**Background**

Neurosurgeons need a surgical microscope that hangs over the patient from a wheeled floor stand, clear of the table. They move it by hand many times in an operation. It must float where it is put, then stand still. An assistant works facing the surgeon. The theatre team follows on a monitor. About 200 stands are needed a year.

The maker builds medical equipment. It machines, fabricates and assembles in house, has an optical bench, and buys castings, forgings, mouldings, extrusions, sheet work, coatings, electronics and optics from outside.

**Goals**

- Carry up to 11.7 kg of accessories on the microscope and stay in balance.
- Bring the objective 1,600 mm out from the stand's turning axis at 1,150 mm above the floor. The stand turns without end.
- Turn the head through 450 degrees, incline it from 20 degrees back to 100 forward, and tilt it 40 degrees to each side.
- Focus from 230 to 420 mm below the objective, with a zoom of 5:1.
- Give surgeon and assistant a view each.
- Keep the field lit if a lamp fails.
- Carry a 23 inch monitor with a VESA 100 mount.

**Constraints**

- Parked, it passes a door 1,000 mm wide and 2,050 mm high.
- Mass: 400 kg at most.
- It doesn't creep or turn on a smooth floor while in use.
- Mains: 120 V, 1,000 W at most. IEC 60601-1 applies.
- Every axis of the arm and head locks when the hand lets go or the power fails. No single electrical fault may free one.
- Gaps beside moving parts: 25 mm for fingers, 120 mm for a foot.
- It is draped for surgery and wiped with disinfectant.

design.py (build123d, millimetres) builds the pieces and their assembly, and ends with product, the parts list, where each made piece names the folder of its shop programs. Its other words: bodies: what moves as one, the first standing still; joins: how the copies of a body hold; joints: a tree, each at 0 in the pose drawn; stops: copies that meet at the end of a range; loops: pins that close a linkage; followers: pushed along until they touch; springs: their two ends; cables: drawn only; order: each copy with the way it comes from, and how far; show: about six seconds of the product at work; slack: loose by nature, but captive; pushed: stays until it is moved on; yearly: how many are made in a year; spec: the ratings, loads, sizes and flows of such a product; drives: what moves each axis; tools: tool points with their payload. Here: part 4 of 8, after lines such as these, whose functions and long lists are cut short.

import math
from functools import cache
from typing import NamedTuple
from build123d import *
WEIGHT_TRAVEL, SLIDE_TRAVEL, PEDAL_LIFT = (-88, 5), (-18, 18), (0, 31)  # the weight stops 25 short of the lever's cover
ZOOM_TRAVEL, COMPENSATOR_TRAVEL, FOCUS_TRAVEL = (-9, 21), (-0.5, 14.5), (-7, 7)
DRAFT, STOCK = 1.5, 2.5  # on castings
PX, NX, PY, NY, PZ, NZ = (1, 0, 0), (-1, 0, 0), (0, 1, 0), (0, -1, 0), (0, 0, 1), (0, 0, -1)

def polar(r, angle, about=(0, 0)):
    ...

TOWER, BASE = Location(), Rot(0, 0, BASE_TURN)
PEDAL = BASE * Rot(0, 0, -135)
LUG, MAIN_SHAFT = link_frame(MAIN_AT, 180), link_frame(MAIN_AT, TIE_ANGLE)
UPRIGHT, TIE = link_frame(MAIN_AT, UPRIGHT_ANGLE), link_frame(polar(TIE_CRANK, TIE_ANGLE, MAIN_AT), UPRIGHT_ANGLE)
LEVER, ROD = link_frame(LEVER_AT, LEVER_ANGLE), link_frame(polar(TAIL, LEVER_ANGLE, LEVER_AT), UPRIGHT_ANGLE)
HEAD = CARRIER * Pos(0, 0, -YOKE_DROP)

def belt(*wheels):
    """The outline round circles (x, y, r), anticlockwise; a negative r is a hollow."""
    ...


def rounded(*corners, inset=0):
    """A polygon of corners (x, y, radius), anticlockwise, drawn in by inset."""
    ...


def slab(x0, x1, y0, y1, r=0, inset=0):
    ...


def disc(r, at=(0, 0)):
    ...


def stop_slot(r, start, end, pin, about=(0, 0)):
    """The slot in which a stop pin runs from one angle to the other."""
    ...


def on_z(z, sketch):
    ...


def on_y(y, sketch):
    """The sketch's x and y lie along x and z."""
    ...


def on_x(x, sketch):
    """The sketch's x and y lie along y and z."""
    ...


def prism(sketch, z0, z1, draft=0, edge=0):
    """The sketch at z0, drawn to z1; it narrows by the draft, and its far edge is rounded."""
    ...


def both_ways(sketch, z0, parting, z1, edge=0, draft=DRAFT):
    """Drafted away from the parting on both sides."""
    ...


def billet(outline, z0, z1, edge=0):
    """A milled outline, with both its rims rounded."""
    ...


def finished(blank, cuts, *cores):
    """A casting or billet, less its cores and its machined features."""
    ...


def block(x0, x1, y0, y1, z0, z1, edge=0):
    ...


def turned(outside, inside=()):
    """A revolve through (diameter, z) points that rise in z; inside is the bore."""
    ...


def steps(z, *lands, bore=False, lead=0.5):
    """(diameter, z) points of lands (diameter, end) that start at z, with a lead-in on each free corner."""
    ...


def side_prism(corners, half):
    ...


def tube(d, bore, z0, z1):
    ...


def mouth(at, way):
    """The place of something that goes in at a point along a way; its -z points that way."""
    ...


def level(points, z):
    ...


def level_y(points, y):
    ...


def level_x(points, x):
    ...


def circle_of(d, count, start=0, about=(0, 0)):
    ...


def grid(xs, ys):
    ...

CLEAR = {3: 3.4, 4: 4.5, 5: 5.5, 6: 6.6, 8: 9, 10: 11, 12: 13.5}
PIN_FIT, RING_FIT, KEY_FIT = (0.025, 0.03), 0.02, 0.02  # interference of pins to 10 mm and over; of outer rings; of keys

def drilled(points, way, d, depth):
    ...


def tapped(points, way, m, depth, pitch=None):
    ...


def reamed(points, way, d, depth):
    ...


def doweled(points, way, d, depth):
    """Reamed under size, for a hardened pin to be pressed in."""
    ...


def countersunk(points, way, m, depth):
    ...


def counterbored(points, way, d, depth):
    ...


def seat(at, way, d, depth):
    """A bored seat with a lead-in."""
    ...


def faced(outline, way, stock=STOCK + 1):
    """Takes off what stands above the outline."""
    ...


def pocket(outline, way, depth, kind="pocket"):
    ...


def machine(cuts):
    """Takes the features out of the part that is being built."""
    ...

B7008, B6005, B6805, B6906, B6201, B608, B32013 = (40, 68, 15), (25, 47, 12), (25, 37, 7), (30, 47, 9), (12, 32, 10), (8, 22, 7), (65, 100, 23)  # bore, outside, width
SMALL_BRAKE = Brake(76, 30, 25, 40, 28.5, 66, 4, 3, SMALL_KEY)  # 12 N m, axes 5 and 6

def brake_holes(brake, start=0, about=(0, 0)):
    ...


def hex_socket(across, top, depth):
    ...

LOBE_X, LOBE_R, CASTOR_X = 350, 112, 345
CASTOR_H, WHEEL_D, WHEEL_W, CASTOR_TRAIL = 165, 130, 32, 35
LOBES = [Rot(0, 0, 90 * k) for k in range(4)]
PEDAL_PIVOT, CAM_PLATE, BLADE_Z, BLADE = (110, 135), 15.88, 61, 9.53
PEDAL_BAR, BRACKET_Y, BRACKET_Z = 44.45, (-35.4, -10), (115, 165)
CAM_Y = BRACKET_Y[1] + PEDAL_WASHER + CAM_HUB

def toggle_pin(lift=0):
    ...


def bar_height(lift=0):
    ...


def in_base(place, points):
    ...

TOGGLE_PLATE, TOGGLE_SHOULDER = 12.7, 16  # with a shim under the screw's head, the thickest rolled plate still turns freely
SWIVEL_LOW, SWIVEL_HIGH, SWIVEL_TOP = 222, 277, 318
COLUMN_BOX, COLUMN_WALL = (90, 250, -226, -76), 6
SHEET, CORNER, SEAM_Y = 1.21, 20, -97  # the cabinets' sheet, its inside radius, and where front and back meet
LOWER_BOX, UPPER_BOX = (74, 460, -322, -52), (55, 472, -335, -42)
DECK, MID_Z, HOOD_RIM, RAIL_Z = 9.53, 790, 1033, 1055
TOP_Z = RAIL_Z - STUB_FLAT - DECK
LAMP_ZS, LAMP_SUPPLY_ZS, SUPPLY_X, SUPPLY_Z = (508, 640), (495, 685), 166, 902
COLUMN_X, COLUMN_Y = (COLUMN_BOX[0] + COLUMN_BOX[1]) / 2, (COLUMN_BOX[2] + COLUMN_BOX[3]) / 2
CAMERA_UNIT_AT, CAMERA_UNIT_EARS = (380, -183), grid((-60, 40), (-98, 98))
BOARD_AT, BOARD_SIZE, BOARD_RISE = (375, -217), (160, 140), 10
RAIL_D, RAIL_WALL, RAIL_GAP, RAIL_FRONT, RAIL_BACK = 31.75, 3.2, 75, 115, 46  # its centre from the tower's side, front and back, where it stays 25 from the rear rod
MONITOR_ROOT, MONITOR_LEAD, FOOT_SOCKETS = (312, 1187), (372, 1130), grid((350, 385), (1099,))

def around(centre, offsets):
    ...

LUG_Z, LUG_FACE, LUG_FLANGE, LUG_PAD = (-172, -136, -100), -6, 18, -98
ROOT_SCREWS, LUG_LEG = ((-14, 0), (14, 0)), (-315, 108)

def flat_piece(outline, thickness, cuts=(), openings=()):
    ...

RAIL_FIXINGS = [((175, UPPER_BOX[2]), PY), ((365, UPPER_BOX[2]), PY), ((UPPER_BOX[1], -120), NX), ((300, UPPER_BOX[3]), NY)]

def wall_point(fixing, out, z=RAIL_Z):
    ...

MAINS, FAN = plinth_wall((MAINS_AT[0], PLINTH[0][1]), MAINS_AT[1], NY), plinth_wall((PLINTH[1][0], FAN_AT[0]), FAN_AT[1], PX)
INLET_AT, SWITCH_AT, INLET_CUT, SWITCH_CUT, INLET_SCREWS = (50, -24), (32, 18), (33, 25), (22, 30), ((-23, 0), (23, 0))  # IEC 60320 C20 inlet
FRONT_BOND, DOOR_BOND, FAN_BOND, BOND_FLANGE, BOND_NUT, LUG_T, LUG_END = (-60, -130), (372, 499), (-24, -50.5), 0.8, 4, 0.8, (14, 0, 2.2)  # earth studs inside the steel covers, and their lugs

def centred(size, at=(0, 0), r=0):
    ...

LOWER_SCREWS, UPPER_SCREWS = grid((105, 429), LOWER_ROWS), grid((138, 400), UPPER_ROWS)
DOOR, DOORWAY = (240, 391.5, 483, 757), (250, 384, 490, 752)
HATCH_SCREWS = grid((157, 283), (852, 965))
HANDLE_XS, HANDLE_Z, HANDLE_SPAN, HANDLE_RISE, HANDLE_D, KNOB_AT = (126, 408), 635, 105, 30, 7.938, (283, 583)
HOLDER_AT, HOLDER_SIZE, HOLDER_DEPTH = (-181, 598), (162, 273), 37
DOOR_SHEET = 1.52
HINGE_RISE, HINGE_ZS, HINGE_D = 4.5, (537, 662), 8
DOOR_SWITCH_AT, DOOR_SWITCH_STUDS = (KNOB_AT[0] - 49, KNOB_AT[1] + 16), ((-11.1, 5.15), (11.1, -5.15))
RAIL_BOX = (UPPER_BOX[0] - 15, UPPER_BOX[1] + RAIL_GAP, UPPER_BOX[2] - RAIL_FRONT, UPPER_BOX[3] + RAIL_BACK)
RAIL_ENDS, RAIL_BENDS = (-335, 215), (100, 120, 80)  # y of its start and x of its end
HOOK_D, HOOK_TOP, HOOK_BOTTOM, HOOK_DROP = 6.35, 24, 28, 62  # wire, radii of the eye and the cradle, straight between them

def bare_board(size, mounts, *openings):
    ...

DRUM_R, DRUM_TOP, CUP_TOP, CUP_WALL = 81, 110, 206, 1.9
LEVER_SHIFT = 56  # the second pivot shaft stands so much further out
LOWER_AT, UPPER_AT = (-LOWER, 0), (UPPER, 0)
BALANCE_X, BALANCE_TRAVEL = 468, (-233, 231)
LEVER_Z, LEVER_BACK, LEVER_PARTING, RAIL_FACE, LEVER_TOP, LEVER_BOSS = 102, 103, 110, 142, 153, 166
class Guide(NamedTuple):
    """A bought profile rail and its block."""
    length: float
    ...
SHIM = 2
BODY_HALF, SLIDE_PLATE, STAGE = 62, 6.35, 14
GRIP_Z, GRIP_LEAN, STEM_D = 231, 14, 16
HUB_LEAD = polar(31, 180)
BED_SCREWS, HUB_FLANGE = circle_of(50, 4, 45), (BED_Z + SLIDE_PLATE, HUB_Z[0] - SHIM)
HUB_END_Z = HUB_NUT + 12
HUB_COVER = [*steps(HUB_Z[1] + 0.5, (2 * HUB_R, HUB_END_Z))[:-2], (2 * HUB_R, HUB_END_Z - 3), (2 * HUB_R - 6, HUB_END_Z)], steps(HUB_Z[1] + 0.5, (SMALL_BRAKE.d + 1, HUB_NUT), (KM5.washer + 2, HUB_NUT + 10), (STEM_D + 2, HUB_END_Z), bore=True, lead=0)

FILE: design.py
HUB_COVER_HOLES = [*drilled(level(brake_holes(SMALL_BRAKE), HUB_END_Z), NZ, CLEAR[4], 13), *counterbored(level(brake_holes(SMALL_BRAKE), HUB_END_Z), NZ, 8, 7), *drilled(level([HUB_LEAD], HUB_END_Z), NZ, 5, 13)]


def make_hub_cover():
    return finished(turned(*HUB_COVER), HUB_COVER_HOLES)


SMALL_GUIDE = Guide(84, 24, 8.5, [(-20, 0), (20, 0)], 4, (46, 40, 3, STAGE), grid((-7.5, 7.5), (-14, 14)), 3)  # a wide size 12 rail has its holes 40 apart
SLIDE_NUT, SLIDE_SCREW_Y = 7, 36  # the nut's half length; the screw's distance from the rail
SLIDE_END = SLIDE_TRAVEL[1] + SLIDE_NUT
SLIDE_MOTOR_SCREWS, SLIDE_NUT_SCREWS = grid((-SLIDE_END - 4, SLIDE_END + 4), (SLIDE_SCREW_Y + 8,)), grid((-4, 4), (SLIDE_SCREW_Y - 9,))
MOUNT_SCREWS = [*grid((-69,), (-24, 24)), *grid((-85,), (-9, 9))]
MOUNT_WHEELS = ((16, -24, 10), (16, 26, 10), (-72, 26, 10), (-83, 8, 10), (-83, -8, 10), (-72, -24, 10))  # its tapered end passes inside the yoke's foot, wherever the slides stand
CARRIED_SCREWS = SMALL_GUIDE.block_holes + SLIDE_NUT_SCREWS
STAGE_HOLES = [*tapped(level(SMALL_GUIDE.holes, SLIDE_PLATE), NZ, 4, 8), *tapped(level(SLIDE_MOTOR_SCREWS, SLIDE_PLATE), NZ, 3, 8)]
SLIDE_BED = slab(-42, 42, -36, 62, 12), [*STAGE_HOLES, *countersunk(level(BED_SCREWS, SLIDE_PLATE), NZ, 5, SLIDE_PLATE), *reamed([(0, 0, SLIDE_PLATE)], NZ, 12, 8)]
CROSS_SLIDE = slab(-42, 42, -24, 62, 12), [*STAGE_HOLES, *countersunk([(-y, x, SLIDE_PLATE) for x, y in CARRIED_SCREWS], NZ, 3, SLIDE_PLATE)]
MOUNT_PLATE = belt(*MOUNT_WHEELS), [*countersunk(level(CARRIED_SCREWS, SLIDE_PLATE), NZ, 3, SLIDE_PLATE), *countersunk(level(MOUNT_SCREWS, 0), PZ, 5, SLIDE_PLATE)]


def make_slide_bed():
    return flat_piece(SLIDE_BED[0], SLIDE_PLATE, SLIDE_BED[1])


def make_cross_slide():
    return flat_piece(CROSS_SLIDE[0], SLIDE_PLATE, CROSS_SLIDE[1])


def make_mount_plate():
    return flat_piece(MOUNT_PLATE[0], SLIDE_PLATE, MOUNT_PLATE[1])


@cache
def make_slide_motor():
    """A gearmotor that lies beside its screw, between two end plates."""
    with BuildPart() as part:
        add([block(x, x + 8, SLIDE_SCREW_Y - 6, SLIDE_SCREW_Y + 24, 0, 13) for x in (-SLIDE_END - 8, SLIDE_END)])
        add([Pos(0, y, 6.5) * Rot(0, 90, 0) * tube(d, 0, -SLIDE_END, SLIDE_END) for y, d in ((SLIDE_SCREW_Y, 6), (SLIDE_SCREW_Y + 17, 12.5))])
        with Locations(*level(SLIDE_MOTOR_SCREWS, 13)):
            CounterBoreHole(CLEAR[3] / 2, 3, 3)
    return part.part


@cache
def make_slide_nut():
    with BuildPart() as part:
        add(block(-SLIDE_NUT, SLIDE_NUT, SLIDE_SCREW_Y - 13, SLIDE_SCREW_Y + 6, 1, STAGE))
        add(Pos(0, SLIDE_SCREW_Y, 6.5) * Rot(0, 90, 0) * tube(6.1, 0, -10, 10), mode=Mode.SUBTRACT)
        with Locations(*level(SLIDE_NUT_SCREWS, STAGE)):
            Hole(1.5, 6)
    return part.part


# ---------------------------------------------------------------- optics
BODY_BOX, BODY_Z, BODY_WALL, LID = (-88, 104, -BODY_HALF, BODY_HALF), (-150, -12), 5, 12.7
LID_TOP = BODY_Z[1] + LID
BODY_SCREWS = grid((-74, 90), (-55, 55))
OBJECTIVE_AT, OBJECTIVE_SCREWS, CHANNELS = (48, 0), circle_of(82, 3, 60), ((48, -12), (48, 12))
LAMP_Z = -126  # the light guide's height
FAR_STEM_AT, FAR_STEM_IN, BODY_KNOBS = (-66, -34), 14, ((37, -43), (76, -128))
HARNESS_AT, GROMMET_AT = (-12, -60), (14, -60)  # in the aft wall
CONDENSER_SCREWS = ((-19, LAMP_Z), (19, LAMP_Z))


@cache
def optics_body_blank():
    rim = BODY_Z[1] + STOCK
    with BuildPart() as part:
        add(prism(slab(*BODY_BOX, 14), rim, BODY_Z[0], 1, 8))
        add(prism(slab(-36, 38, -BODY_HALF - 3.5, -40, 4), rim, -115, 1))
        add(prism(slab(BODY_BOX[0] - 3.5, -60, -28, 28, 4), rim, -144, 1))
        add(prism(disc(46, OBJECTIVE_AT), BODY_Z[0] + 3, BODY_Z[0] - STOCK, 3))
        add(prism(slab(FAR_STEM_AT[0] - 14, FAR_STEM_AT[0] + 14, 40, BODY_HALF + 3.5, 4), rim, FAR_STEM_AT[1] - 16, 1))
    return part.part


@cache
def optics_body_core():
    rim = BODY_Z[1] + STOCK
    with BuildPart() as part:
        add(both_ways(slab(*BODY_BOX, 14, BODY_WALL), BODY_Z[0] + 7, rim, rim + 30, 4, 1))
        add([prism(slab(x - 7 - 15 * (x < 0), x + 7 + 15 * (x > 0), y - 6 - 9 * (y < 0), y + 6 + 9 * (y > 0), 5), rim, BODY_Z[0]) for x, y in BODY_SCREWS], mode=Mode.SUBTRACT)
        add([block(-32, 32, -70, -51, BODY_Z[0], rim), block(FAR_STEM_AT[0] - 12, FAR_STEM_AT[0] + 12, 48, 70, BODY_Z[0], rim)], mode=Mode.SUBTRACT)
        add(Pos(OBJECTIVE_AT) * tube(68, 0, BODY_Z[0] - 30, BODY_Z[0] + 10))
    return part.part


KNOB_SEATS = [(x, round(BODY_HALF - 0.6 - (BODY_Z[1] + STOCK - z) * math.tan(math.radians(1)), 1), z) for x, z in BODY_KNOBS]
STEM_PIN = (FAR_STEM_AT[0], BODY_HALF - FAR_STEM_IN / 2, BODY_Z[1])  # down from the rim, through the far grip's stem; the plate shuts it in
OPTICS_BODY_CUTS = [
    *faced(on_z(BODY_Z[1], slab(BODY_BOX[0] - 4, BODY_BOX[1] + 1, -66, 66)), NZ), *tapped(level(BODY_SCREWS, BODY_Z[1]), NZ, 4, 12),
    *faced(on_z(BODY_Z[0], disc(47, OBJECTIVE_AT)), PZ), *seat((*OBJECTIVE_AT, BODY_Z[0]), PZ, 74, 7.5), *tapped(level(around(OBJECTIVE_AT, OBJECTIVE_SCREWS), BODY_Z[0]), PZ, 3, 8),
    *faced(on_y(-BODY_HALF, slab(-37, 39, -116, 0)), PY, 4), *tapped([(y, -BODY_HALF, x) for x, y in MOUNT_SCREWS], PY, 5, 13),
    *faced(on_y(BODY_HALF, slab(FAR_STEM_AT[0] - 15, FAR_STEM_AT[0] + 15, FAR_STEM_AT[1] - 17, 0)), NY, 4), *reamed(level_y([FAR_STEM_AT], BODY_HALF), NY, STEM_D, FAR_STEM_IN + 1),
    *[c for x, y, z in KNOB_SEATS for c in counterbored([(x, y + 1, z)], NY, 18, 1)],
    *faced(on_x(BODY_BOX[0], slab(-29, 29, -145, 0)), PX, 4), *seat((BODY_BOX[0], 0, LAMP_Z), PX, 26, 9), *tapped(level_x(CONDENSER_SCREWS, BODY_BOX[0]), PX, 3, 9),
    *drilled(level_x([GROMMET_AT], BODY_BOX[0]), PX, 16, 8),
]
OPTICS_BODY_HOLES = [*doweled([STEM_PIN], NZ, 5, 38), *tapped(KNOB_SEATS, NY, 12, 6, pitch=1), *tapped(level_x([HARNESS_AT], BODY_BOX[0]), PX, 16, 10, pitch=1.5)]


def make_optics_body():
    return finished(optics_body_blank(), OPTICS_BODY_CUTS + OPTICS_BODY_HOLES, optics_body_core())


class Carrier(NamedTuple):
    """A lens slide: one ball bush on its own rod, its screw close beside it, and a slot on the steady rod that only stops it turning."""
    z: float  # its underside
    thick: float
    rod: tuple
    screw: tuple
    travel: tuple


# Each channel has an afocal zoom of three groups: compensator f 70, variator f -15, fixed f 60. The variator magnifies m = 1 + zoom / 15, from 0.4 to 2.4, which is 6:1;
# the board moves the compensator by 15 (m + 1 / m - 2), which keeps the beam parallel. With f 170 tubes and 12.5x eyepieces that makes 1.3x to 14x.
# Objective: f 132 on the focus carrier, 52 to 66 behind a front lens of f -96, gives 205 to 480 of working distance
COMPENSATOR_F, VARIATOR_F, FIXED_F, GLASS = 70, 15, 60, 1.6  # and the glass's index
FIXED_LENS, ZOOM_LENS, COMPENSATOR_LENS = (20, 5.5, 4), (10, 1.5, 3), (20, 5.5, 4.2)  # diameter, thickness on the axis and at the edge
FIXED_SEAT, CELL_T, CELL_SEAT, CARRIER_T = 6, 4.5, 2, 7
# The groups' flat faces. At m = 1 the principal planes stand f - 2 x 15 apart; a lens has one on its vertex and one thickness / index behind its flat
FIXED_Z = LID_TOP - FIXED_SEAT
VARIATOR_Z = FIXED_Z + FIXED_LENS[1] / GLASS - (FIXED_F - 2 * VARIATOR_F) - ZOOM_LENS[1]
COMPENSATOR_Z = VARIATOR_Z + (ZOOM_LENS[1] + COMPENSATOR_LENS[1]) / GLASS - (COMPENSATOR_F - 2 * VARIATOR_F)
ZOOM = Carrier(round(VARIATOR_Z - CELL_SEAT - CARRIER_T, 2), CARRIER_T, (26, 34), (8, 36), ZOOM_TRAVEL)
COMPENSATOR = Carrier(round(COMPENSATOR_Z - CELL_SEAT - CARRIER_T, 2), CARRIER_T, (70, -36), (54, -36), COMPENSATOR_TRAVEL)
FOCUS = Carrier(-99, 12.7, (26, -34), (8, -36), FOCUS_TRAVEL)
CARRIERS, STEADY_ROD, ROD_D, ROD_L, BUSH = (ZOOM, COMPENSATOR, FOCUS), (84, 0), 8, 110, (15, 8.01, 24)
GUIDE_RODS = [*[c.rod for c in CARRIERS], STEADY_ROD]


def compensation(zoom):
    m = 1 + zoom / VARIATOR_F
    return VARIATOR_F * (m + 1 / m - 2)


SPLITTER_X, SPLITTER_HALF, SPLITTER_TOP, SPLITTER_SLOPE = 20, (100, 48), 88, 48
SPLITTER_SCREWS = around((SPLITTER_X, 0), grid((-86, 86), (-36, 36)))
LENS_MOTOR_SCREWS, CAMERA_SCREWS = ((-9, 0), (9, 0)), grid((-65, -45), CHANNELS[1][1:])
MOTOR_SEATS = [p for c in CARRIERS for p in around(c.screw, LENS_MOTOR_SCREWS)]
CHEEK_T, CHEEK_Y, CHEEK_XS = 6.35, 23.2, (34, 78)
CHEEK_SCREWS = grid(CHEEK_XS, (-CHEEK_Y - CHEEK_T / 2, CHEEK_Y + CHEEK_T / 2))
OPTICS_BOARD_AT, OPTICS_BOARD_SIZE, OPTICS_BOARD_HOLES = (-43, 0), (76, 90), grid((-33, 33), (-40, 40))
OPTICS_SOCKETS = {
    **{name: (-31, y) for name, y in (("harness", 22), ("brake 5", 7), ("brake 6", -1), ("grip 1", -13), ("grip 2", -28.2))},
    **{name: (31, y) for name, y in (("knob 2", -30), ("knob 1", -20), ("zoom", -7), ("compensator", 8), ("focus", 23))},
    "slide A": (-18, 39), "slide B": (-3, 39),
}
LID_LEAD, LID_LEAD_D = (-30, 35), 14  # the lens motors' plugs pass through plate and board
OPTICS_BOARD_LEAD = (LID_LEAD[0] - OPTICS_BOARD_AT[0], OPTICS_BOARD_AT[1] - LID_LEAD[1])


def lid_outline():
    return slab(BODY_BOX[0], 128, *BODY_BOX[2:], 14)


LID_CUTS = [
    *drilled(level(BODY_SCREWS, LID_TOP), NZ, CLEAR[4], 14), *counterbored(level(BODY_SCREWS, LID_TOP), NZ, 8, 4.5),
    *drilled(level(CHANNELS, LID_TOP), NZ, 18, 14), *counterbored(level(CHANNELS, LID_TOP), NZ, FIXED_LENS[0] + 0.1, FIXED_SEAT), *drilled(level([c.screw for c in CARRIERS], LID_TOP), NZ, 10.5, 14), *drilled(level([LID_LEAD], LID_TOP), NZ, LID_LEAD_D, 14),
    *tapped(level(MOTOR_SEATS, LID_TOP), NZ, 3, 8), *drilled(level(CHEEK_SCREWS, BODY_Z[1]), PZ, CLEAR[3], 14), *counterbored(level(CHEEK_SCREWS, BODY_Z[1]), PZ, 6, 4.5),
    *drilled(level(SPLITTER_SCREWS + CAMERA_SCREWS, BODY_Z[1]), PZ, CLEAR[4], 14), *counterbored(level(SPLITTER_SCREWS + CAMERA_SCREWS, BODY_Z[1]), PZ, 8, 4.5),
    *doweled(level(GUIDE_RODS, BODY_Z[1]), PZ, ROD_D, 14), *tapped(level(around(OPTICS_BOARD_AT, OPTICS_BOARD_HOLES), BODY_Z[1]), PZ, 3, 7.5),
    *pocket(on_z(BODY_Z[1], slab(19.5, 76.5, -21.5, 21.5, 6)), PZ, 3),  # for the variators' cells at top zoom
]


def make_optics_plate():
    return finished(billet(lid_outline(), BODY_Z[1], LID_TOP), LID_CUTS)


def splitter_outline(inset=0, foot=0):
    half, high = SPLITTER_HALF[0], SPLITTER_TOP
    return rounded((-half, foot, 6), (half, foot, 6), (half, high - SPLITTER_SLOPE, 12), (half - SPLITTER_SLOPE, high, 12), (SPLITTER_SLOPE - half, high, 12), (-half, high - SPLITTER_SLOPE, 12), inset=inset)


# The binoculars' seats, in the splitter housing's own frame: x fore, y up
PORT_AT = (SPLITTER_HALF[0] - SPLITTER_SLOPE / 2, SPLITTER_TOP - SPLITTER_SLOPE / 2)
TUBE_SEAT = Rot(0, 45, 0)
TUBE_PLACES = [Rot(0, 0, turn) * Pos(PORT_AT[0], 0, PORT_AT[1]) for turn in (0, 180)]
PORTS = [Plane.XZ.location.inverse() * place * TUBE_SEAT for place in TUBE_PLACES]  # x down the slope, z outward
SPLITTER = HEAD * Pos(SPLITTER_X, 0, LID_TOP) * Plane.XZ.location
SIDE_PORT, SIDE_PORT_D, VIDEO_LEAD = (66, 32), 30, (5, -32)
# Each tube has a ring dovetail and a locating pin. Two cone-point screws draw it onto its seat, and still hold it when three turns slack
DOVETAIL_D, DOVETAIL_NECK, DOVETAIL_L, PORT_BORE, PORT_PAD, PORT_PIN = 52, 45, 10, 42, (29, 36), (14, 30)
PORT_SCREW_DEPTH, PORT_SCREW_TIP = 5, 22.95


@cache
def splitter_blank():
    with BuildPart() as part:
        add(both_ways(splitter_outline(foot=-30), -SPLITTER_HALF[1], 0, SPLITTER_HALF[1], 6, 1))
        add([both_ways(Pos(side * PORT_AT[0], PORT_AT[1]) * Rot(0, 0, -45 * side) * slab(-PORT_PAD[0], PORT_PAD[0], -6, STOCK, 2), -PORT_PAD[1], 0, PORT_PAD[1], draft=2) for side in (1, -1)])
        add(block(-200, 200, -40, -STOCK, -60, 60), mode=Mode.SUBTRACT)
    return part.part


@cache
def splitter_core():
    with BuildPart() as part:
        add(both_ways(splitter_outline(5, -35), 5 - SPLITTER_HALF[1], 0, SPLITTER_HALF[1] - 5, draft=1))
        add([port * block(-40, 40, -60, 60, -14, 10) for port in PORTS], mode=Mode.SUBTRACT)
        add([block(*sorted((x - SPLITTER_X + math.copysign(20, x), x - SPLITTER_X - math.copysign(7, x))), -STOCK, 60, *sorted((math.copysign(29, y), math.copysign(60, y)))) for x, y in SPLITTER_SCREWS], mode=Mode.SUBTRACT)
    return part.part


def into(port):
    return tuple(-Plane(port).z_dir)


def port_screws(out):
    return [port * mouth((0, side * out, -PORT_SCREW_DEPTH), (0, -side, 0)) for port in PORTS for side in (1, -1)]


SPLITTER_CUTS = [
    *faced(on_y(0, slab(-101, 101, -49, 49)), PY), *tapped([(x - SPLITTER_X, 0, -y) for x, y in SPLITTER_SCREWS], PY, 4, 13),
    *[c for port in PORTS for c in faced(port * centred([2 * half + 2 for half in PORT_PAD]), into(port)) + seat(tuple(port.position), into(port), DOVETAIL_D, DOVETAIL_L + 0.5)
      + counterbored([tuple(port.position)], into(port), PORT_BORE, 15) + doweled(in_base(port, level([PORT_PIN], 0)), into(port), 3, 7)],
    *[c for side in (1, -1) for c in counterbored([(*SIDE_PORT, side * (SPLITTER_HALF[1] + 3))], (0, 0, -side), SIDE_PORT_D, 9)],
]
SPLITTER_HOLES = [*[c for screw in port_screws(SPLITTER_HALF[1]) for c in tapped([tuple(screw.position)], into(screw), 4, 24)], *drilled(level_y([VIDEO_LEAD], SPLITTER_TOP), NY, 8, 7)]


def make_splitter_housing():
    return finished(splitter_blank(), SPLITTER_CUTS + SPLITTER_HOLES, splitter_core())


PORT_CAP = [(SIDE_PORT_D - 0.9, -5), (SIDE_PORT_D + 0.1, -4.5), (SIDE_PORT_D + 0.1, -3.15), (SIDE_PORT_D - 0.6, -3.15), (SIDE_PORT_D - 0.6, 0), (46, 0), (46, 11), (42, 13)]  # it grips by a barb


@cache
def make_port_cap():
    return finished(turned(PORT_CAP), [])


# A binocular tube about the middle of its seat: x outward, z up. It tilts, and its prism cases swing for 55 to 75 between the eyes
EYE_Y, EYE_Z, EYE_X = 32, -16, 120
TUBE_HINGE, TUBE_HALF, TUBE_TILT, TUBE_FRONT = (50, 36), 36, (-10, 60), (64, 76)
CASE_PIVOT, CASE_R, CASE_SWING, CASE_STOP_R = (26, 10), 24, (-10, 12.5), 17
CASE_REACH, CASE_ANGLE = math.dist(CASE_PIVOT, (EYE_Y, EYE_Z)), math.degrees(math.atan2(EYE_Y - CASE_PIVOT[0], CASE_PIVOT[1] - EYE_Z))
CASE_SPIGOT = ((24, -9), (24, -6), (20, -6), (20, 0))
CASE_PLACES = [Pos(TUBE_FRONT[1], side * CASE_PIVOT[0], CASE_PIVOT[1]) * Rot(side * CASE_ANGLE, 0, 0) * Rot(0, 90, 0) for side in (-1, 1)]  # x toward the eyepiece


@cache
def make_tube_body():
    flank = DOVETAIL_D / 2 - 0.05 - PORT_SCREW_TIP + PORT_SCREW_DEPTH  # the depth at which the 45 degree flank meets the rim
    neck = PORT_SCREW_DEPTH - PORT_SCREW_TIP + DOVETAIL_NECK / 2
    ring_outside = [(DOVETAIL_D - 1, -DOVETAIL_L), (DOVETAIL_D - 0.1, 0.5 - DOVETAIL_L), (DOVETAIL_D - 0.1, -flank), (DOVETAIL_NECK, -neck), (DOVETAIL_NECK, -2.5), (DOVETAIL_D - 0.1, -2.5), (DOVETAIL_D - 0.1, 1)]
    with BuildPart() as part:
        add(side_prism([(-21, 21), (21, -21), (36, -21), (46, 26), (38, 58), (-8, 58)], TUBE_HALF))
        for r, at, half in ((13, TUBE_HINGE, TUBE_HALF), (5, TUBE_HINGE, TUBE_HALF + 8), (1.5, polar(9.5, 0, TUBE_HINGE), TUBE_HALF + 3)):  # knuckle, axle and stop pin
            extrude(on_y(0, disc(r, at)), half, both=True)
        add(TUBE_SEAT * turned(ring_outside, [(PORT_BORE, -DOVETAIL_L), (PORT_BORE, 1)]))
        add(TUBE_SEAT * Pos(PORT_PIN) * tube(3.1, 0, 0, 4), mode=Mode.SUBTRACT)
    return part.part


@cache
def make_tube_bracket():
    x, z = TUBE_HINGE
    inner, outer = TUBE_HALF + 0.05, TUBE_HALF + 10
    with BuildPart() as part:
        extrude(on_y(0, belt((x, z, 22), (48, -36, 6), (TUBE_FRONT[1] - 6, -36, 6), (TUBE_FRONT[1] - 6, z + 6, 6))), outer, both=True)
        extrude(on_y(0, disc(10, TUBE_HINGE)), outer + 10, both=True)  # friction knobs
        add([block(0, TUBE_FRONT[0], -inner, inner, -60, 70), block(0, 90, -inner, inner, z + 12, 70)], mode=Mode.SUBTRACT)
        extrude(on_y(0, disc(5.03, TUBE_HINGE)), TUBE_HALF + 8.1, both=True, mode=Mode.SUBTRACT)
        extrude(on_y(0, stop_slot(9.5, -TUBE_TILT[1], -TUBE_TILT[0], 3, TUBE_HINGE)), TUBE_HALF + 3.5, both=True, mode=Mode.SUBTRACT)
        for side, place in zip((-1, 1), CASE_PLACES):
            add(place * turned([(d + 0.06, high) for d, high in CASE_SPIGOT]), mode=Mode.SUBTRACT)
            add(place * prism(stop_slot(CASE_STOP_R, *sorted(side * a for a in CASE_SWING), 3), -3.5, 0), mode=Mode.SUBTRACT)
    return part.part


@cache
def make_prism_case():
    length = EYE_X - TUBE_FRONT[1]
    with BuildPart() as part:
        add(prism(belt((0, 0, CASE_R), (CASE_REACH, 0, CASE_R)), 0.05, length, edge=8))
        add([turned([*CASE_SPIGOT[:-1], (CASE_SPIGOT[-1][0], 1)]), Pos(CASE_STOP_R, 0, 0) * tube(3, 0, -3, 1)])
        add(Pos(CASE_REACH, 0, 0) * tube(EYE_THREAD, 0, length - 17, length), mode=Mode.SUBTRACT)
    return part.part


EYE_THREAD = 24  # x 0.75: the eyepieces screw in


@cache
def make_eyepiece():
    with BuildPart() as part:
        add(turned([(EYE_THREAD, -15), (EYE_THREAD, 0), (30, 0), (34, 4), (34, 14), (38, 16), (38, 34), (33, 36), (36, 47)], [(0, -15), (0, 41), (28, 41), (32, 47)]))
    return part.part


@cache
def make_cone_screw(m, length):
    """Its point would lie at z = 0."""
    with BuildPart() as part:
        add(turned([(0.1 * m, 0.05 * m), (m, m / 2), (m, length)]))
        hex_socket(m / 2, length, m / 2)
    return part.part


# Each moving zoom lens is glued into a cell of its own, which slides 0.5 each way under its two screws. On the collimator, with the carriers on their rods, the variators are
# centred at top zoom and the compensators at low zoom, until both channels agree to 5 arcmin
VARIATOR_EAR, COMPENSATOR_EAR, CELL_PLAY, CELL_HEAD = 23, 15.5, 0.5, 3
VARIATOR_SCREWS, COMPENSATOR_SCREWS = ([p for at in CHANNELS for p in around(at, grid((-ear, ear), (0,)))] for ear in (VARIATOR_EAR, COMPENSATOR_EAR))
STEADY_EDGE, STEADY_PLUNGER = 17.5, 12  # a spring plunger keeps one flank of the slot on the steady rod, so that the carrier cannot yaw


def lens_cell(r, ear, bore, lens_seat):
    """Outline and holes."""
    return belt((ear, 0, 4), (0, 0, r), (-ear, 0, 4), (0, 0, r)), [*counterbored([(0, 0, CELL_T)], NZ, bore, CELL_T + 0.3), *lens_seat, *tapped(level(grid((-ear, ear), (0,)), CELL_T), NZ, 3, CELL_T + 1)]


VARIATOR_CELL = lens_cell(7, VARIATOR_EAR, 9, counterbored([(0, 0, CELL_T)], NZ, ZOOM_LENS[0] + 0.1, CELL_T - CELL_SEAT))
COMPENSATOR_CELL = lens_cell(11.5, COMPENSATOR_EAR, 18, counterbored([(0, 0, 0)], PZ, COMPENSATOR_LENS[0] + 0.5, CELL_SEAT))


@cache
def make_variator_cell():
    return flat_piece(VARIATOR_CELL[0], CELL_T, VARIATOR_CELL[1])


@cache
def make_compensator_cell():
    return flat_piece(COMPENSATOR_CELL[0], CELL_T, COMPENSATOR_CELL[1])


@cache
def make_steady_plunger():
    """Its pin stands out of the face z = 0."""
    with BuildPart() as part:
        add(turned([(3, 0), (3, STEADY_PLUNGER)], [(1.05, 0), (1.05, 4), (0, 4), (0, STEADY_PLUNGER)]))
        add(block(-2, 2, -0.2, 0.2, STEADY_PLUNGER - 1, STEADY_PLUNGER), mode=Mode.SUBTRACT)
    return part.part


def carrier_cuts(c):
    top, through, slot = c.z + c.thick, c.thick + 1.3, ROD_D / 2 + 0.025
    return [*reamed(level([c.rod], top), NZ, BUSH[0], through), *reamed(level([c.screw], top), NZ, 10, through),
            *pocket(on_z(top, belt(*[(x, y, slot) for x, y in around(STEADY_ROD, grid((-2, 2), (0,)))])), NZ, c.thick + 0.3)]


def cell_seats(c, bore, screws):
    return [*counterbored(level(CHANNELS, c.z + c.thick), NZ, bore, c.thick + 0.3), *drilled(level(screws, c.z), PZ, 3 + 2 * CELL_PLAY, c.thick + 1), *counterbored(level(screws, c.z), PZ, 7, CELL_HEAD)]


def plunger_hole(c):
    return tapped([(STEADY_ROD[0], STEADY_EDGE, c.z + c.thick / 2)], NY, 3, STEADY_EDGE - ROD_D / 2 + 1)


FOCUS_LENS_SEAT = 8
ZOOM_CARRIER = (rounded((-1, 27, 8), (18, -19, 8), (94, -19, 8), (94, STEADY_EDGE, 6), (62, STEADY_EDGE, 8), (38, 45, 8), (-1, 45, 8)), ZOOM,
                carrier_cuts(ZOOM) + cell_seats(ZOOM, ZOOM_LENS[0], VARIATOR_SCREWS))
COMPENSATOR_CARRIER = (rounded((45, -47, 8), (81, -47, 8), (94, -13, 8), (94, STEADY_EDGE, 6), (70, STEADY_EDGE, 8), (58, 25.5, 8), (27.5, 25.5, 8), (27.5, -23, 8)), COMPENSATOR,
                       carrier_cuts(COMPENSATOR) + cell_seats(COMPENSATOR, COMPENSATOR_LENS[0] + 2 * CELL_PLAY, COMPENSATOR_SCREWS)
                       + drilled(level(VARIATOR_SCREWS[1::2], COMPENSATOR.z), PZ, 4, CARRIER_T + 1))  # for the key that tightens the variators' cells
FOCUS_CARRIER = (belt((*FOCUS.screw, 9), (*FOCUS.rod, 11.5), (*OBJECTIVE_AT, 29), (*STEADY_ROD, 10), (*OBJECTIVE_AT, 29)), FOCUS,
                 carrier_cuts(FOCUS) + [c for d, depth in ((48, FOCUS.thick + 0.3), (50.1, FOCUS_LENS_SEAT)) for c in counterbored([(*OBJECTIVE_AT, FOCUS.z + FOCUS.thick)], NZ, d, depth)])


def lens_carrier(outline, c, cuts, holes=()):
    return finished(billet(outline, c.z, c.z + c.thick), [*cuts, *holes])


def make_zoom_carrier():
    return lens_carrier(*ZOOM_CARRIER, plunger_hole(ZOOM))


def make_compensator_carrier():
    return lens_carrier(*COMPENSATOR_CARRIER, plunger_hole(COMPENSATOR))


def make_focus_carrier():
    return lens_carrier(*FOCUS_CARRIER)


def make_lens_motor(c):
    """Gearmotor on its flange; the screw hangs below it, with a collar at each end of the nut's way."""
    low, high = c.z + c.travel[0], c.z + c.thick + c.travel[1]
    with BuildPart() as part:
        add(turned(steps(low - 2, (8, low), (5, high), (8, high + 2), (5, LID_TOP), (12, LID_TOP + 52), lead=0)))
        add(prism(belt(*[(x, y, 4) for x, y in LENS_MOTOR_SCREWS]), LID_TOP, LID_TOP + 2))
        with Locations(*level(LENS_MOTOR_SCREWS, LID_TOP + 2)):
            Hole(CLEAR[3] / 2, 2)
    return part.part


@cache
def make_lens(d, thick, edge):
    with BuildPart() as part:
        with BuildSketch(Plane.XZ) as section:
            with BuildLine():
                Polyline((0, thick), (0, 0), (d / 2, 0), (d / 2, edge))
                TangentArc((0, thick), (d / 2, edge), tangent=(1, 0))
            make_face()
        revolve(section.sketch, Axis.Z)
    return part.part


CUBE = 22


@cache
def make_splitter_cube():
    return block(-CUBE / 2, CUBE / 2, -CUBE / 2, CUBE / 2, 0, CUBE)


# The light that goes straight through the cubes is folded by two mirrors onto the surgeon's port. What the cubes send aft, a partial mirror turns onto the assistant's;
# the rest of one channel goes on to the camera. The last mirror before each port lies where its ray meets the port's axis; places are (x, height above the plate)
MIRROR_W, MIRROR_T, MIRROR_SLOPE = 58, 2, 22.5
BEAM_X, PORT_DROP = CHANNELS[0][0], SPLITTER_X + PORT_AT[0] - PORT_AT[1]  # on the front port's axis, x - height is PORT_DROP
HIGH_MIRROR, LOW_MIRROR = (BEAM_X, 60), ((BEAM_X + 60 + PORT_DROP) / 2, (BEAM_X + 60 - PORT_DROP) / 2)
PARTIAL_MIRROR, MIRROR_LS = (2 * SPLITTER_X - PORT_DROP - CUBE / 2, CUBE / 2), (26, 45)
CHEEK_HOLES = tapped([(x, 0, CHEEK_T / 2) for x in CHEEK_XS], PY, 3, 10)


def cheek_outline():
    """The mirrors are glued across the edges of two such cheeks."""
    ledge, (x, z) = LOW_MIRROR[1] - MIRROR_T, PARTIAL_MIRROR
    heel = polar(25, 180 - MIRROR_SLOPE, PARTIAL_MIRROR)
    with BuildSketch() as sketch:
        Polygon((x + z / math.tan(math.radians(MIRROR_SLOPE)), 0), (86, 0), (86, ledge), (56, ledge), polar(14, MIRROR_SLOPE, HIGH_MIRROR), polar(-14, MIRROR_SLOPE, HIGH_MIRROR), (18, 28), (heel[0], 28), heel, align=None)
    return sketch.sketch


@cache
def make_mirror_cheek():
    return flat_piece(cheek_outline(), CHEEK_T, CHEEK_HOLES)


@cache
def make_mirror(length):
    """Its silvered face is z = 0."""
    return block(-length / 2, length / 2, -MIRROR_W / 2, MIRROR_W / 2, -MIRROR_T, 0)


def make_lamp_prism():
    return side_prism([(0, -12), (28, -12), (0, 12)], 12)  # aims the light 13 degrees toward the axis


CAMERA_AXIS = CUBE / 2 - 1.3  # the partial mirror's glass sets the beam down


def make_camera_head():
    (back, y), (front, _) = CAMERA_SCREWS
    with BuildPart() as part:
        add(block(back - 8, front + 8, y - 11, y + 11, 0, 20, 2))
        add(Pos(front + 8, y, CAMERA_AXIS) * Rot(0, 90, 0) * tube(16, 0, 0, 8))  # its lens
        machine(tapped(level(CAMERA_SCREWS, 0), PZ, 4, 9))
    return part.part


OBJECTIVE_CELL = steps(-9, (92, 0), (73.95, 6)), steps(-9, (66, -4), (70.1, 6), bore=True, lead=0)
OBJECTIVE_HOLES = countersunk(level(OBJECTIVE_SCREWS, -9), PZ, 3, 9)


def make_objective_cell():
    return finished(turned(*OBJECTIVE_CELL), OBJECTIVE_HOLES)


CONDENSER_L, FERRULE = 99, 10  # the ferrule of a 5 mm light guide
# Koehler light: an asphere 10 from the fibres takes their whole cone, a relay images their end into the last lens, and that lens images the asphere onto the field
COLLECTOR, RELAY, PROJECTOR = (18, 30), (20, 39), (22, CONDENSER_L - 8)  # bore and seat
CONDENSER = steps(-22, (20, -5), (46, 0), (25.95, CONDENSER_L)), steps(-22, (FERRULE, 20), (16, COLLECTOR[1]), (COLLECTOR[0], RELAY[1]), (RELAY[0], PROJECTOR[1]), (PROJECTOR[0], CONDENSER_L), bore=True, lead=0)
FERRULE_SCREW = -13  # its tip stands in the ferrule's groove
CONDENSER_HOLES = [*drilled(level([(y, 0) for y, _ in CONDENSER_SCREWS], -5), PZ, CLEAR[3], 6), *tapped([(0, 10, FERRULE_SCREW)], NY, 4, 6.5)]


def make_condenser():
    return finished(turned(*CONDENSER), CONDENSER_HOLES)


def make_ferrule():
    with BuildPart() as part:
        add(turned(steps(-50, (11, -22), (FERRULE - 0.05, FERRULE_SCREW - 2.2), (8, FERRULE_SCREW + 2.2), (FERRULE - 0.05, 20), lead=0.3)))
    return part.part


def make_harness_socket():
    with BuildPart() as part:
        add(turned(steps(-9, (16, 0), (20, 4), (15, 12), lead=0)))
        add(tube(12, 0, 2, 12), mode=Mode.SUBTRACT)
    return part.part


def make_harness_plug():
    with BuildPart() as part:
        add(turned([(12, -8), (12, 0), (15, 0), (15, 22), (9, 34)]))
    return part.part


def make_optics_board():
    return bare_board(OPTICS_BOARD_SIZE, OPTICS_BOARD_HOLES, disc(LID_LEAD_D / 2, OPTICS_BOARD_LEAD))


@cache
def make_encoder():
    """Screws into the wall, whose face is z = 0."""
    with BuildPart() as part:
        add(turned(steps(-11, (12, 0), (16, 2), lead=0), [(0, -11), (0, -8), (8.06, -8), (8.06, -5), (6.06, -5), (6.06, 2)]))
    return part.part


@cache
def make_knob():
    with BuildPart() as part:
        add(turned([(8, -7.95), (8, -5.05), (6, -5.05), (6, 4), (26, 6), (26, 15), (22, 17)]))
    return part.part


FAR_GRIP_Y = 108
FAR_STEM = steps(-FAR_STEM_IN, (STEM_D - 0.03, 0), (22, 14), (STEM_D, FAR_GRIP_Y - BODY_HALF + 9))

FAR_STEM_HOLES = [*tapped([(0, STEM_D / 2, FAR_GRIP_Y - BODY_HALF)], NY, 5, STEM_D + 2),
                  *reamed([(*polar(STEM_D / 2, 90 + GRIP_LEAN), -FAR_STEM_IN / 2)], (*polar(-1, 90 + GRIP_LEAN), 0), 5, STEM_D + 1)]  # the pin clocks it and takes the hand's torque


def make_grip_stem():
    return finished(turned(FAR_STEM), FAR_STEM_HOLES)


GRIP = ((30, -146), (42, -141), (43, -133), (38, -118), (41, -85), (40, -55), (38, -34), (45, -14), (47, 2), (42, 15), (26, 22))  # diameter and height
GRIP_BUTTONS, GRIP_SWITCH, GRIP_FINGERS = (-24, -44), -64, (-42, -68, -94, -119)


@cache
def make_grip():
    """Hangs from its stem, which enters along y from either side; the fingers lie on -x."""
    with BuildPart() as part:
        with BuildSketch(Plane.XZ) as section:
            with BuildLine():
                Spline(*[(d / 2, z) for d, z in GRIP])
                Polyline((GRIP[-1][0] / 2, GRIP[-1][1]), (0, GRIP[-1][1]), (0, -14), (11, -14), (11, -134), (3, -140), (3, GRIP[0][1]), (GRIP[0][0] / 2, GRIP[0][1]))
            make_face()
        revolve(section.sketch, Axis.Z)
        add([Pos(-27, 0, z) * Rot(90, 0, 0) * tube(25, 0, -30, 30) for z in GRIP_FINGERS], mode=Mode.SUBTRACT)
        machine([*counterbored([(0, 30, 0)], NY, STEM_D + 0.2, 60), *counterbored([(0, 0, 22)], NZ, 5.2, 35), *counterbored([(0, 0, 22)], NZ, 9.5, 9)])
        machine([c for z in (*GRIP_BUTTONS, GRIP_SWITCH) for c in counterbored([(30, 0, z)], NX, 17, 12) + drilled([(18, 0, z)], NX, 12.3, 10)])
    return part.part


@cache
def make_grip_plug():
    """Shuts the stem's hole on the grip's outer side, bonded like the buttons against cleaning fluid."""
    with BuildPart() as part:
        add(turned([(STEM_D - 0.5, -9), (STEM_D + 0.15, -8), (STEM_D + 0.15, -0.5), (STEM_D - 1, 0)], [(STEM_D - 3, -9), (STEM_D - 3, -2), (0, -2), (0, 0)]))
    return part.part


@cache
def make_thumb_switch():
    """Up and down zooms, left and right focuses."""
    with BuildPart() as part:
        add(turned([(12, -14), (12, 0), (16, 0), (15, 2), (5, 2), (5, 6), (11, 7), (10, 9)]))
    return part.part


# ---------------------------------------------------------------- monitor arm
POST_AT, POST_TOP = (455, -12), 1304
ARM_H, ARM_R, THRUST = 36, 29, 2
LONG_ARM, LONG_ANGLE, SHORT_ARM, SHORT_ANGLE, MONITOR_ANGLE, MONITOR_LEAN = 474, 187.5, 223, -3.5, 12.5, -5
MONITOR_RANGES, MONITOR_TILT = ((-2, 95), (-150, 2), (-90, 90)), (-8, 5)  # the tilt stops upright, a finger's 25 from the post
ARM_STOP_R, ARM_STOP, ARM_STOP_IN = 22, 8, 21  # the stop pin's circle, its diameter and its depth
ARM_SEAT, ROOT_SOCKET = 21, 25  # the length that runs on the shoulder screw; how deep the first one stands in its bracket
LONG = Pos(*POST_AT, POST_TOP + THRUST) * Rot(0, 0, LONG_ANGLE)
SHORT = LONG * Pos(LONG_ARM, 0, ARM_H + THRUST) * Rot(0, 0, SHORT_ANGLE - LONG_ANGLE)
MAST = SHORT * Pos(SHORT_ARM, 0, ARM_H + THRUST) * Rot(0, 0, MONITOR_ANGLE - SHORT_ANGLE)
BRACKET = Plane((MONITOR_ROOT[0], POST_AT[1], MONITOR_ROOT[1]), x_dir=PX, z_dir=NY).location  # y up, z toward the lug
POST_X, POST_Y, BRACKET_FOOT = POST_AT[0] - MONITOR_ROOT[0], POST_TOP - MONITOR_ROOT[1], POST_AT[1] - LUG_PAD
MAST_H, MAST_SCREWS, TILT_AXIS, TILT_PIN_R = 180, ((-14, 4), (14, 4)), (-26, 22), 8.5
MONITOR_SIZE, MONITOR_BACK, VESA = (545, 335, 56), 26, grid((-50, 50), (-50, 50))  # VESA 100


@cache
def monitor_bracket_blank():
    with BuildPart() as part:
        add(both_ways(belt((0, 0, 26), (POST_X - 8, 44, 37), (POST_X, POST_Y + 40, ARM_R), (POST_X - 45, 88, -16)), -24, 0, 24, 14))
        add(both_ways(slab(-100, 250, -100, POST_Y + STOCK), -30, 0, 30), mode=Mode.INTERSECT)
        add(prism(disc(25), 0, BRACKET_FOOT + STOCK, 1))
    return part.part


def stop_pin_at(angle, about=(0, 0)):
    return polar(ARM_STOP_R, angle, about)


MONITOR_BRACKET_CUTS = [
    *faced(on_z(BRACKET_FOOT, disc(26)), NZ), *drilled(level(ROOT_SCREWS, BRACKET_FOOT), NZ, CLEAR[8], 30), *counterbored(level(ROOT_SCREWS, -24), PZ, 14, BRACKET_FOOT + 24 - 22),
    *faced(on_y(POST_Y, slab(POST_X - 31, POST_X + 31, -25, 25)), NY), *counterbored([(POST_X, POST_Y, 0)], NY, 16.04, ROOT_SOCKET), *doweled([(POST_X + ARM_STOP_R, POST_Y, 0)], NY, ARM_STOP, ARM_STOP_IN + 1),
]
MONITOR_BRACKET_HOLES = tapped([(POST_X, POST_Y - ROOT_SOCKET, 0)], NY, 12, 21)


def make_monitor_bracket():
    return finished(monitor_bracket_blank(), MONITOR_BRACKET_CUTS + MONITOR_BRACKET_HOLES)


def arm_blank(length):
    with BuildPart() as part:
        add(both_ways(belt((0, 0, ARM_R - 3), (length, 0, ARM_R - 3)), 1, ARM_H / 2, ARM_H - 1, 5, 2))
        add([both_ways(disc(ARM_R, (x, 0)), -STOCK, ARM_H / 2, ARM_H + STOCK, draft=2) for x in (0, length)])
    return part.part


def arm_core(length):
    return both_ways(slab(36, length - 36, -19, 19, 10), -25, 1, ARM_H - 7, 4, 3)


def arm_faces(length):
    return [c for x in (0, length) for z, way in ((0, PZ), (ARM_H, NZ)) for c in faced(on_z(z, disc(ARM_R + 1, (x, 0))), way)]


def arm_eye(x, z, way, start, end):
    """Bore and stop slot from the face that runs; the screw's head lies in the other face."""
    back = (x, 0, ARM_H - z), tuple(-Vector(way))
    return [*reamed([(x, 0, z)], way, 18, ARM_SEAT + 2), *counterbored([back[0]], back[1], 33, ARM_H - ARM_SEAT), *pocket(on_z(z, stop_slot(ARM_STOP_R, start, end, ARM_STOP, (x, 0))), way, 6)]


LONG_ARM_CUTS = [
    *arm_faces(LONG_ARM), *arm_eye(0, 0, PZ, *[-LONG_ANGLE - a for a in MONITOR_RANGES[0][::-1]]),
    *tapped([(LONG_ARM, 0, ARM_H)], NZ, 12, 22), *doweled(level([stop_pin_at(0, (LONG_ARM, 0))], ARM_H), NZ, ARM_STOP, ARM_STOP_IN + 1),
]
SHORT_ARM_CUTS = [
    *arm_faces(SHORT_ARM), *arm_eye(0, 0, PZ, *[LONG_ANGLE - SHORT_ANGLE - a for a in MONITOR_RANGES[1][::-1]]),
    *arm_eye(SHORT_ARM, ARM_H, NZ, *[MONITOR_ANGLE - SHORT_ANGLE + 180 + a for a in MONITOR_RANGES[2]]),
]


def make_long_arm():
    return finished(arm_blank(LONG_ARM), LONG_ARM_CUTS, arm_core(LONG_ARM))


def make_short_arm():
    return finished(arm_blank(SHORT_ARM), SHORT_ARM_CUTS, arm_core(SHORT_ARM))


MAST_PROFILE = steps(0, (56, 36), (48, MAST_H), lead=1)
MAST_HOLES = [*tapped([(0, 0, 0)], PZ, 12, 22), *doweled(level([stop_pin_at(180)], 0), PZ, ARM_STOP, ARM_STOP_IN + 1), *tapped(level(MAST_SCREWS, MAST_H), NZ, 6, 15)]


def make_monitor_post():
    return finished(turned(MAST_PROFILE), MAST_HOLES)


def make_tilt_foot():
    y, z = TILT_AXIS
    with BuildPart() as part:
        add(prism(slab(-24, 24, -20, 18, 5), 0, 8))
        extrude(on_x(0, belt((y, z, 13), (-14, 5, 5))), 12, both=True)
        add(Pos(0, y, z) * Rot(0, 90, 0) * tube(8, 0, -20, 20))
        add(Pos(0, y, z + TILT_PIN_R) * Rot(0, 90, 0) * tube(4 - PIN_FIT[0], 0, -20, 20), mode=Mode.SUBTRACT)
        with Locations(*level(MAST_SCREWS, 8)):
            Hole(CLEAR[6] / 2)
    return part.part


def make_tilt_plate():
    """About its hinge; the monitor lies toward -y."""
    with BuildPart() as part:
        extrude(on_y(-MONITOR_BACK, centred((116, 116), r=8)), 3, dir=PY)
        for x in (-20, 12.1):
            extrude(on_x(x, belt((0, 0, 13), (2.5 - MONITOR_BACK, 14, 2), (2.5 - MONITOR_BACK, -14, 2))), 7.9, dir=PX)
        add(Rot(0, 90, 0) * tube(8.05, 0, -21, 21), mode=Mode.SUBTRACT)
        extrude(on_x(0, stop_slot(TILT_PIN_R, *[90 - MONITOR_LEAN - a for a in MONITOR_TILT[::-1]], 4)), 21, both=True, mode=Mode.SUBTRACT)
        machine(drilled(level_y(VESA, 3 - MONITOR_BACK), NY, CLEAR[4], 4))
    return part.part


def make_monitor():
    """Its back lies on z = 0, the screen toward +z."""
    width, high, thick = MONITOR_SIZE
    with BuildPart() as part:
        add(prism(centred((width, high), r=8), thick, thick - 24, 0, 6))
        add(prism(centred((width - 70, high - 60), r=20), thick - 24, 0, 20, 6))
        add(prism(centred((width - 34, high - 46), (0, 6)), thick - 3, thick), mode=Mode.SUBTRACT)
        add(prism(slab(-205, -85, -105, -30, 5), -1, 14), mode=Mode.SUBTRACT)  # sockets
        with Locations(*[(x, y, 14) for x, y in grid((-185, -160, -135, -110), (-85, -55))]):
            Cylinder(5, 16)
        machine(tapped(level(VESA, 0), PZ, 4, 9))
    return part.part


def make_monitor_screen():
    width, high, thick = MONITOR_SIZE
    return prism(centred((width - 34, high - 46), (0, 6)), thick - 3, thick - 1.5)


# ---------------------------------------------------------------- where the copies stand
def at_points(frame, points, z=0):
    return [frame * Pos(p[0], p[1], z) for p in points]


def going(frame, points, way):
    """Screws whose heads bear at these points."""
    return [frame * mouth(p, way) for p in points]


def stacked(frame, *heights):
    return [frame * Pos(0, 0, z) for z in heights]


def raised(places, by):
    return [place * Pos(0, 0, by) for place in places]


def wall(at, out):
    """On an upright face: x level, y up, z outward."""
    return Plane(at, x_dir=Vector(PZ).cross(Vector(out)), z_dir=out).location


FLIP, ALONG_X, ALONG_Y = Rot(180, 0, 0), Rot(0, 90, 0), Rot(-90, 0, 0)
CASTORS = [BASE * lobe * Pos(CASTOR_X, 0, CASTOR_H) for lobe in LOBES]
WHEELS = [castor * Pos(-CASTOR_TRAIL, 0, WHEEL_D / 2 - CASTOR_H) * ALONG_Y for castor in CASTORS]
BUMPERS = [BASE * lobe * Pos(LOBE_X, 0, 0) for lobe in LOBES]
CAM = PEDAL * Pos(0, CAM_Y, 0) * Plane.XZ.location
PEDAL_AXLE = PEDAL * Pos(PEDAL_PIVOT[0], BRACKET_Y[1], PEDAL_PIVOT[1]) * ALONG_Y
TOGGLE_AXLE, BRAKE_BAR = (PEDAL * Pos(x, CAM_Y, z) * ALONG_Y for x, z in (toggle_pin(), (PEDAL_PIVOT[0], bar_height())))
TOGGLE_PLAY = TOGGLE_SHOULDER - SHIM - TOGGLE_PLATE
TOGGLE = PEDAL * Plane((PEDAL_PIVOT[0], CAM_Y + TOGGLE_PLAY / 2, bar_height()), x_dir=(toggle_pin()[0] - PEDAL_PIVOT[0], 0, toggle_pin()[1] - bar_height()), z_dir=PY).location
TAPERS = [Pos(0, 0, SWIVEL_LOW + B32013[2]) * FLIP, Pos(0, 0, SWIVEL_HIGH)]
LOWER_FACE, UPPER_FACE, LOWER_REAR, UPPER_REAR = wall((0, LOWER_BOX[2], 0), NY), wall((0, UPPER_BOX[2], 0), NY), LOWER_BOX[3], UPPER_BOX[3]
HOLDER, INLET = wall((LOWER_BOX[1], *HOLDER_AT), PX), MAINS * Pos(*INLET_AT, SHEET)
BACK_SEATS, FRONT_SEATS = going(TOWER, level_y(LOWER_SCREWS, LOWER_REAR) + level_y(UPPER_SCREWS, UPPER_REAR), NY), at_points(UPPER_FACE, UPPER_SCREWS)
DOOR_SEATS, HATCH_SEATS = at_points(LOWER_FACE, LOWER_SCREWS, DOOR_SHEET), at_points(UPPER_FACE, HATCH_SCREWS, DOOR_SHEET)
TRAYS = [Pos(COLUMN_BOX[1], COLUMN_BOX[2], z) for z in LAMP_ZS]
HINGES, LATCH = at_points(LOWER_FACE, grid([DOOR[1] + HINGE_RISE], HINGE_ZS), DOOR_SHEET + HINGE_RISE), LOWER_FACE * Pos(*KNOB_AT, 2 * DOOR_SHEET)
DOOR_SWITCH = LOWER_FACE * Pos(*DOOR_SWITCH_AT, 0)
BONDS = [(HOLDER * Pos(*FRONT_BOND, -SHEET) * FLIP, (90, 160)), (LOWER_FACE * Pos(*DOOR_BOND, DOOR_SHEET) * FLIP, (180,)), (FAN * Pos(FAN_BOND) * FLIP, (180,))]  # a stud, and the ways its lugs point
BOND_LUGS = [stud * Pos(0, 0, BOND_NUT + k * LUG_T) * Rot(0, 0, turn) for stud, turns in BONDS for k, turn in enumerate(turns)]
BOND_WASHERS = [stud * Pos(0, 0, BOND_NUT + len(turns) * LUG_T) for stud, turns in BONDS]
LAMP_SUPPLIES, SUPPLY = [wall((COLUMN_X, COLUMN_BOX[2], z), NY) for z in LAMP_SUPPLY_ZS], wall((SUPPLY_X, COLUMN_BOX[2], SUPPLY_Z), NY)
CAMERA_UNIT, BOARD = Pos(*CAMERA_UNIT_AT, MID_Z + DECK), Pos(*BOARD_AT, TOP_Z + DECK + BOARD_RISE)
STUBS = [mouth(wall_point(f, 0), f[1]) for f in RAIL_FIXINGS]
HOOK = Pos(*polar(RAIL_BENDS[1], -72, (RAIL_BOX[1] - RAIL_BENDS[1], RAIL_BOX[2] + RAIL_BENDS[1])), RAIL_Z + RAIL_D / 2 + HOOK_D / 2 - HOOK_TOP)
PLUG = Pos(600, -395, 742) * Rot(0, -28, 0)
LEVER_SHAFT, AT_ELBOW = UPRIGHT * Pos(*LOWER_AT, LEVER_SHIFT), UPRIGHT * Pos(*UPPER_AT, 0)
BALANCE = UPRIGHT * Pos(BALANCE_X, 0, 0)
BIG_BRAKES = [Pos(0, 0, SWIVEL_TOP), UPRIGHT * Pos(0, 0, DRUM_TOP), LEVER * Pos(0, 0, LEVER_BOSS) * Rot(0, 0, 30)]
BIG_ROTORS = [BASE * Pos(0, 0, SWIVEL_TOP), *[shaft * Pos(0, 0, DRUM_TOP) for shaft in (MAIN_SHAFT, LEVER_SHAFT)]]
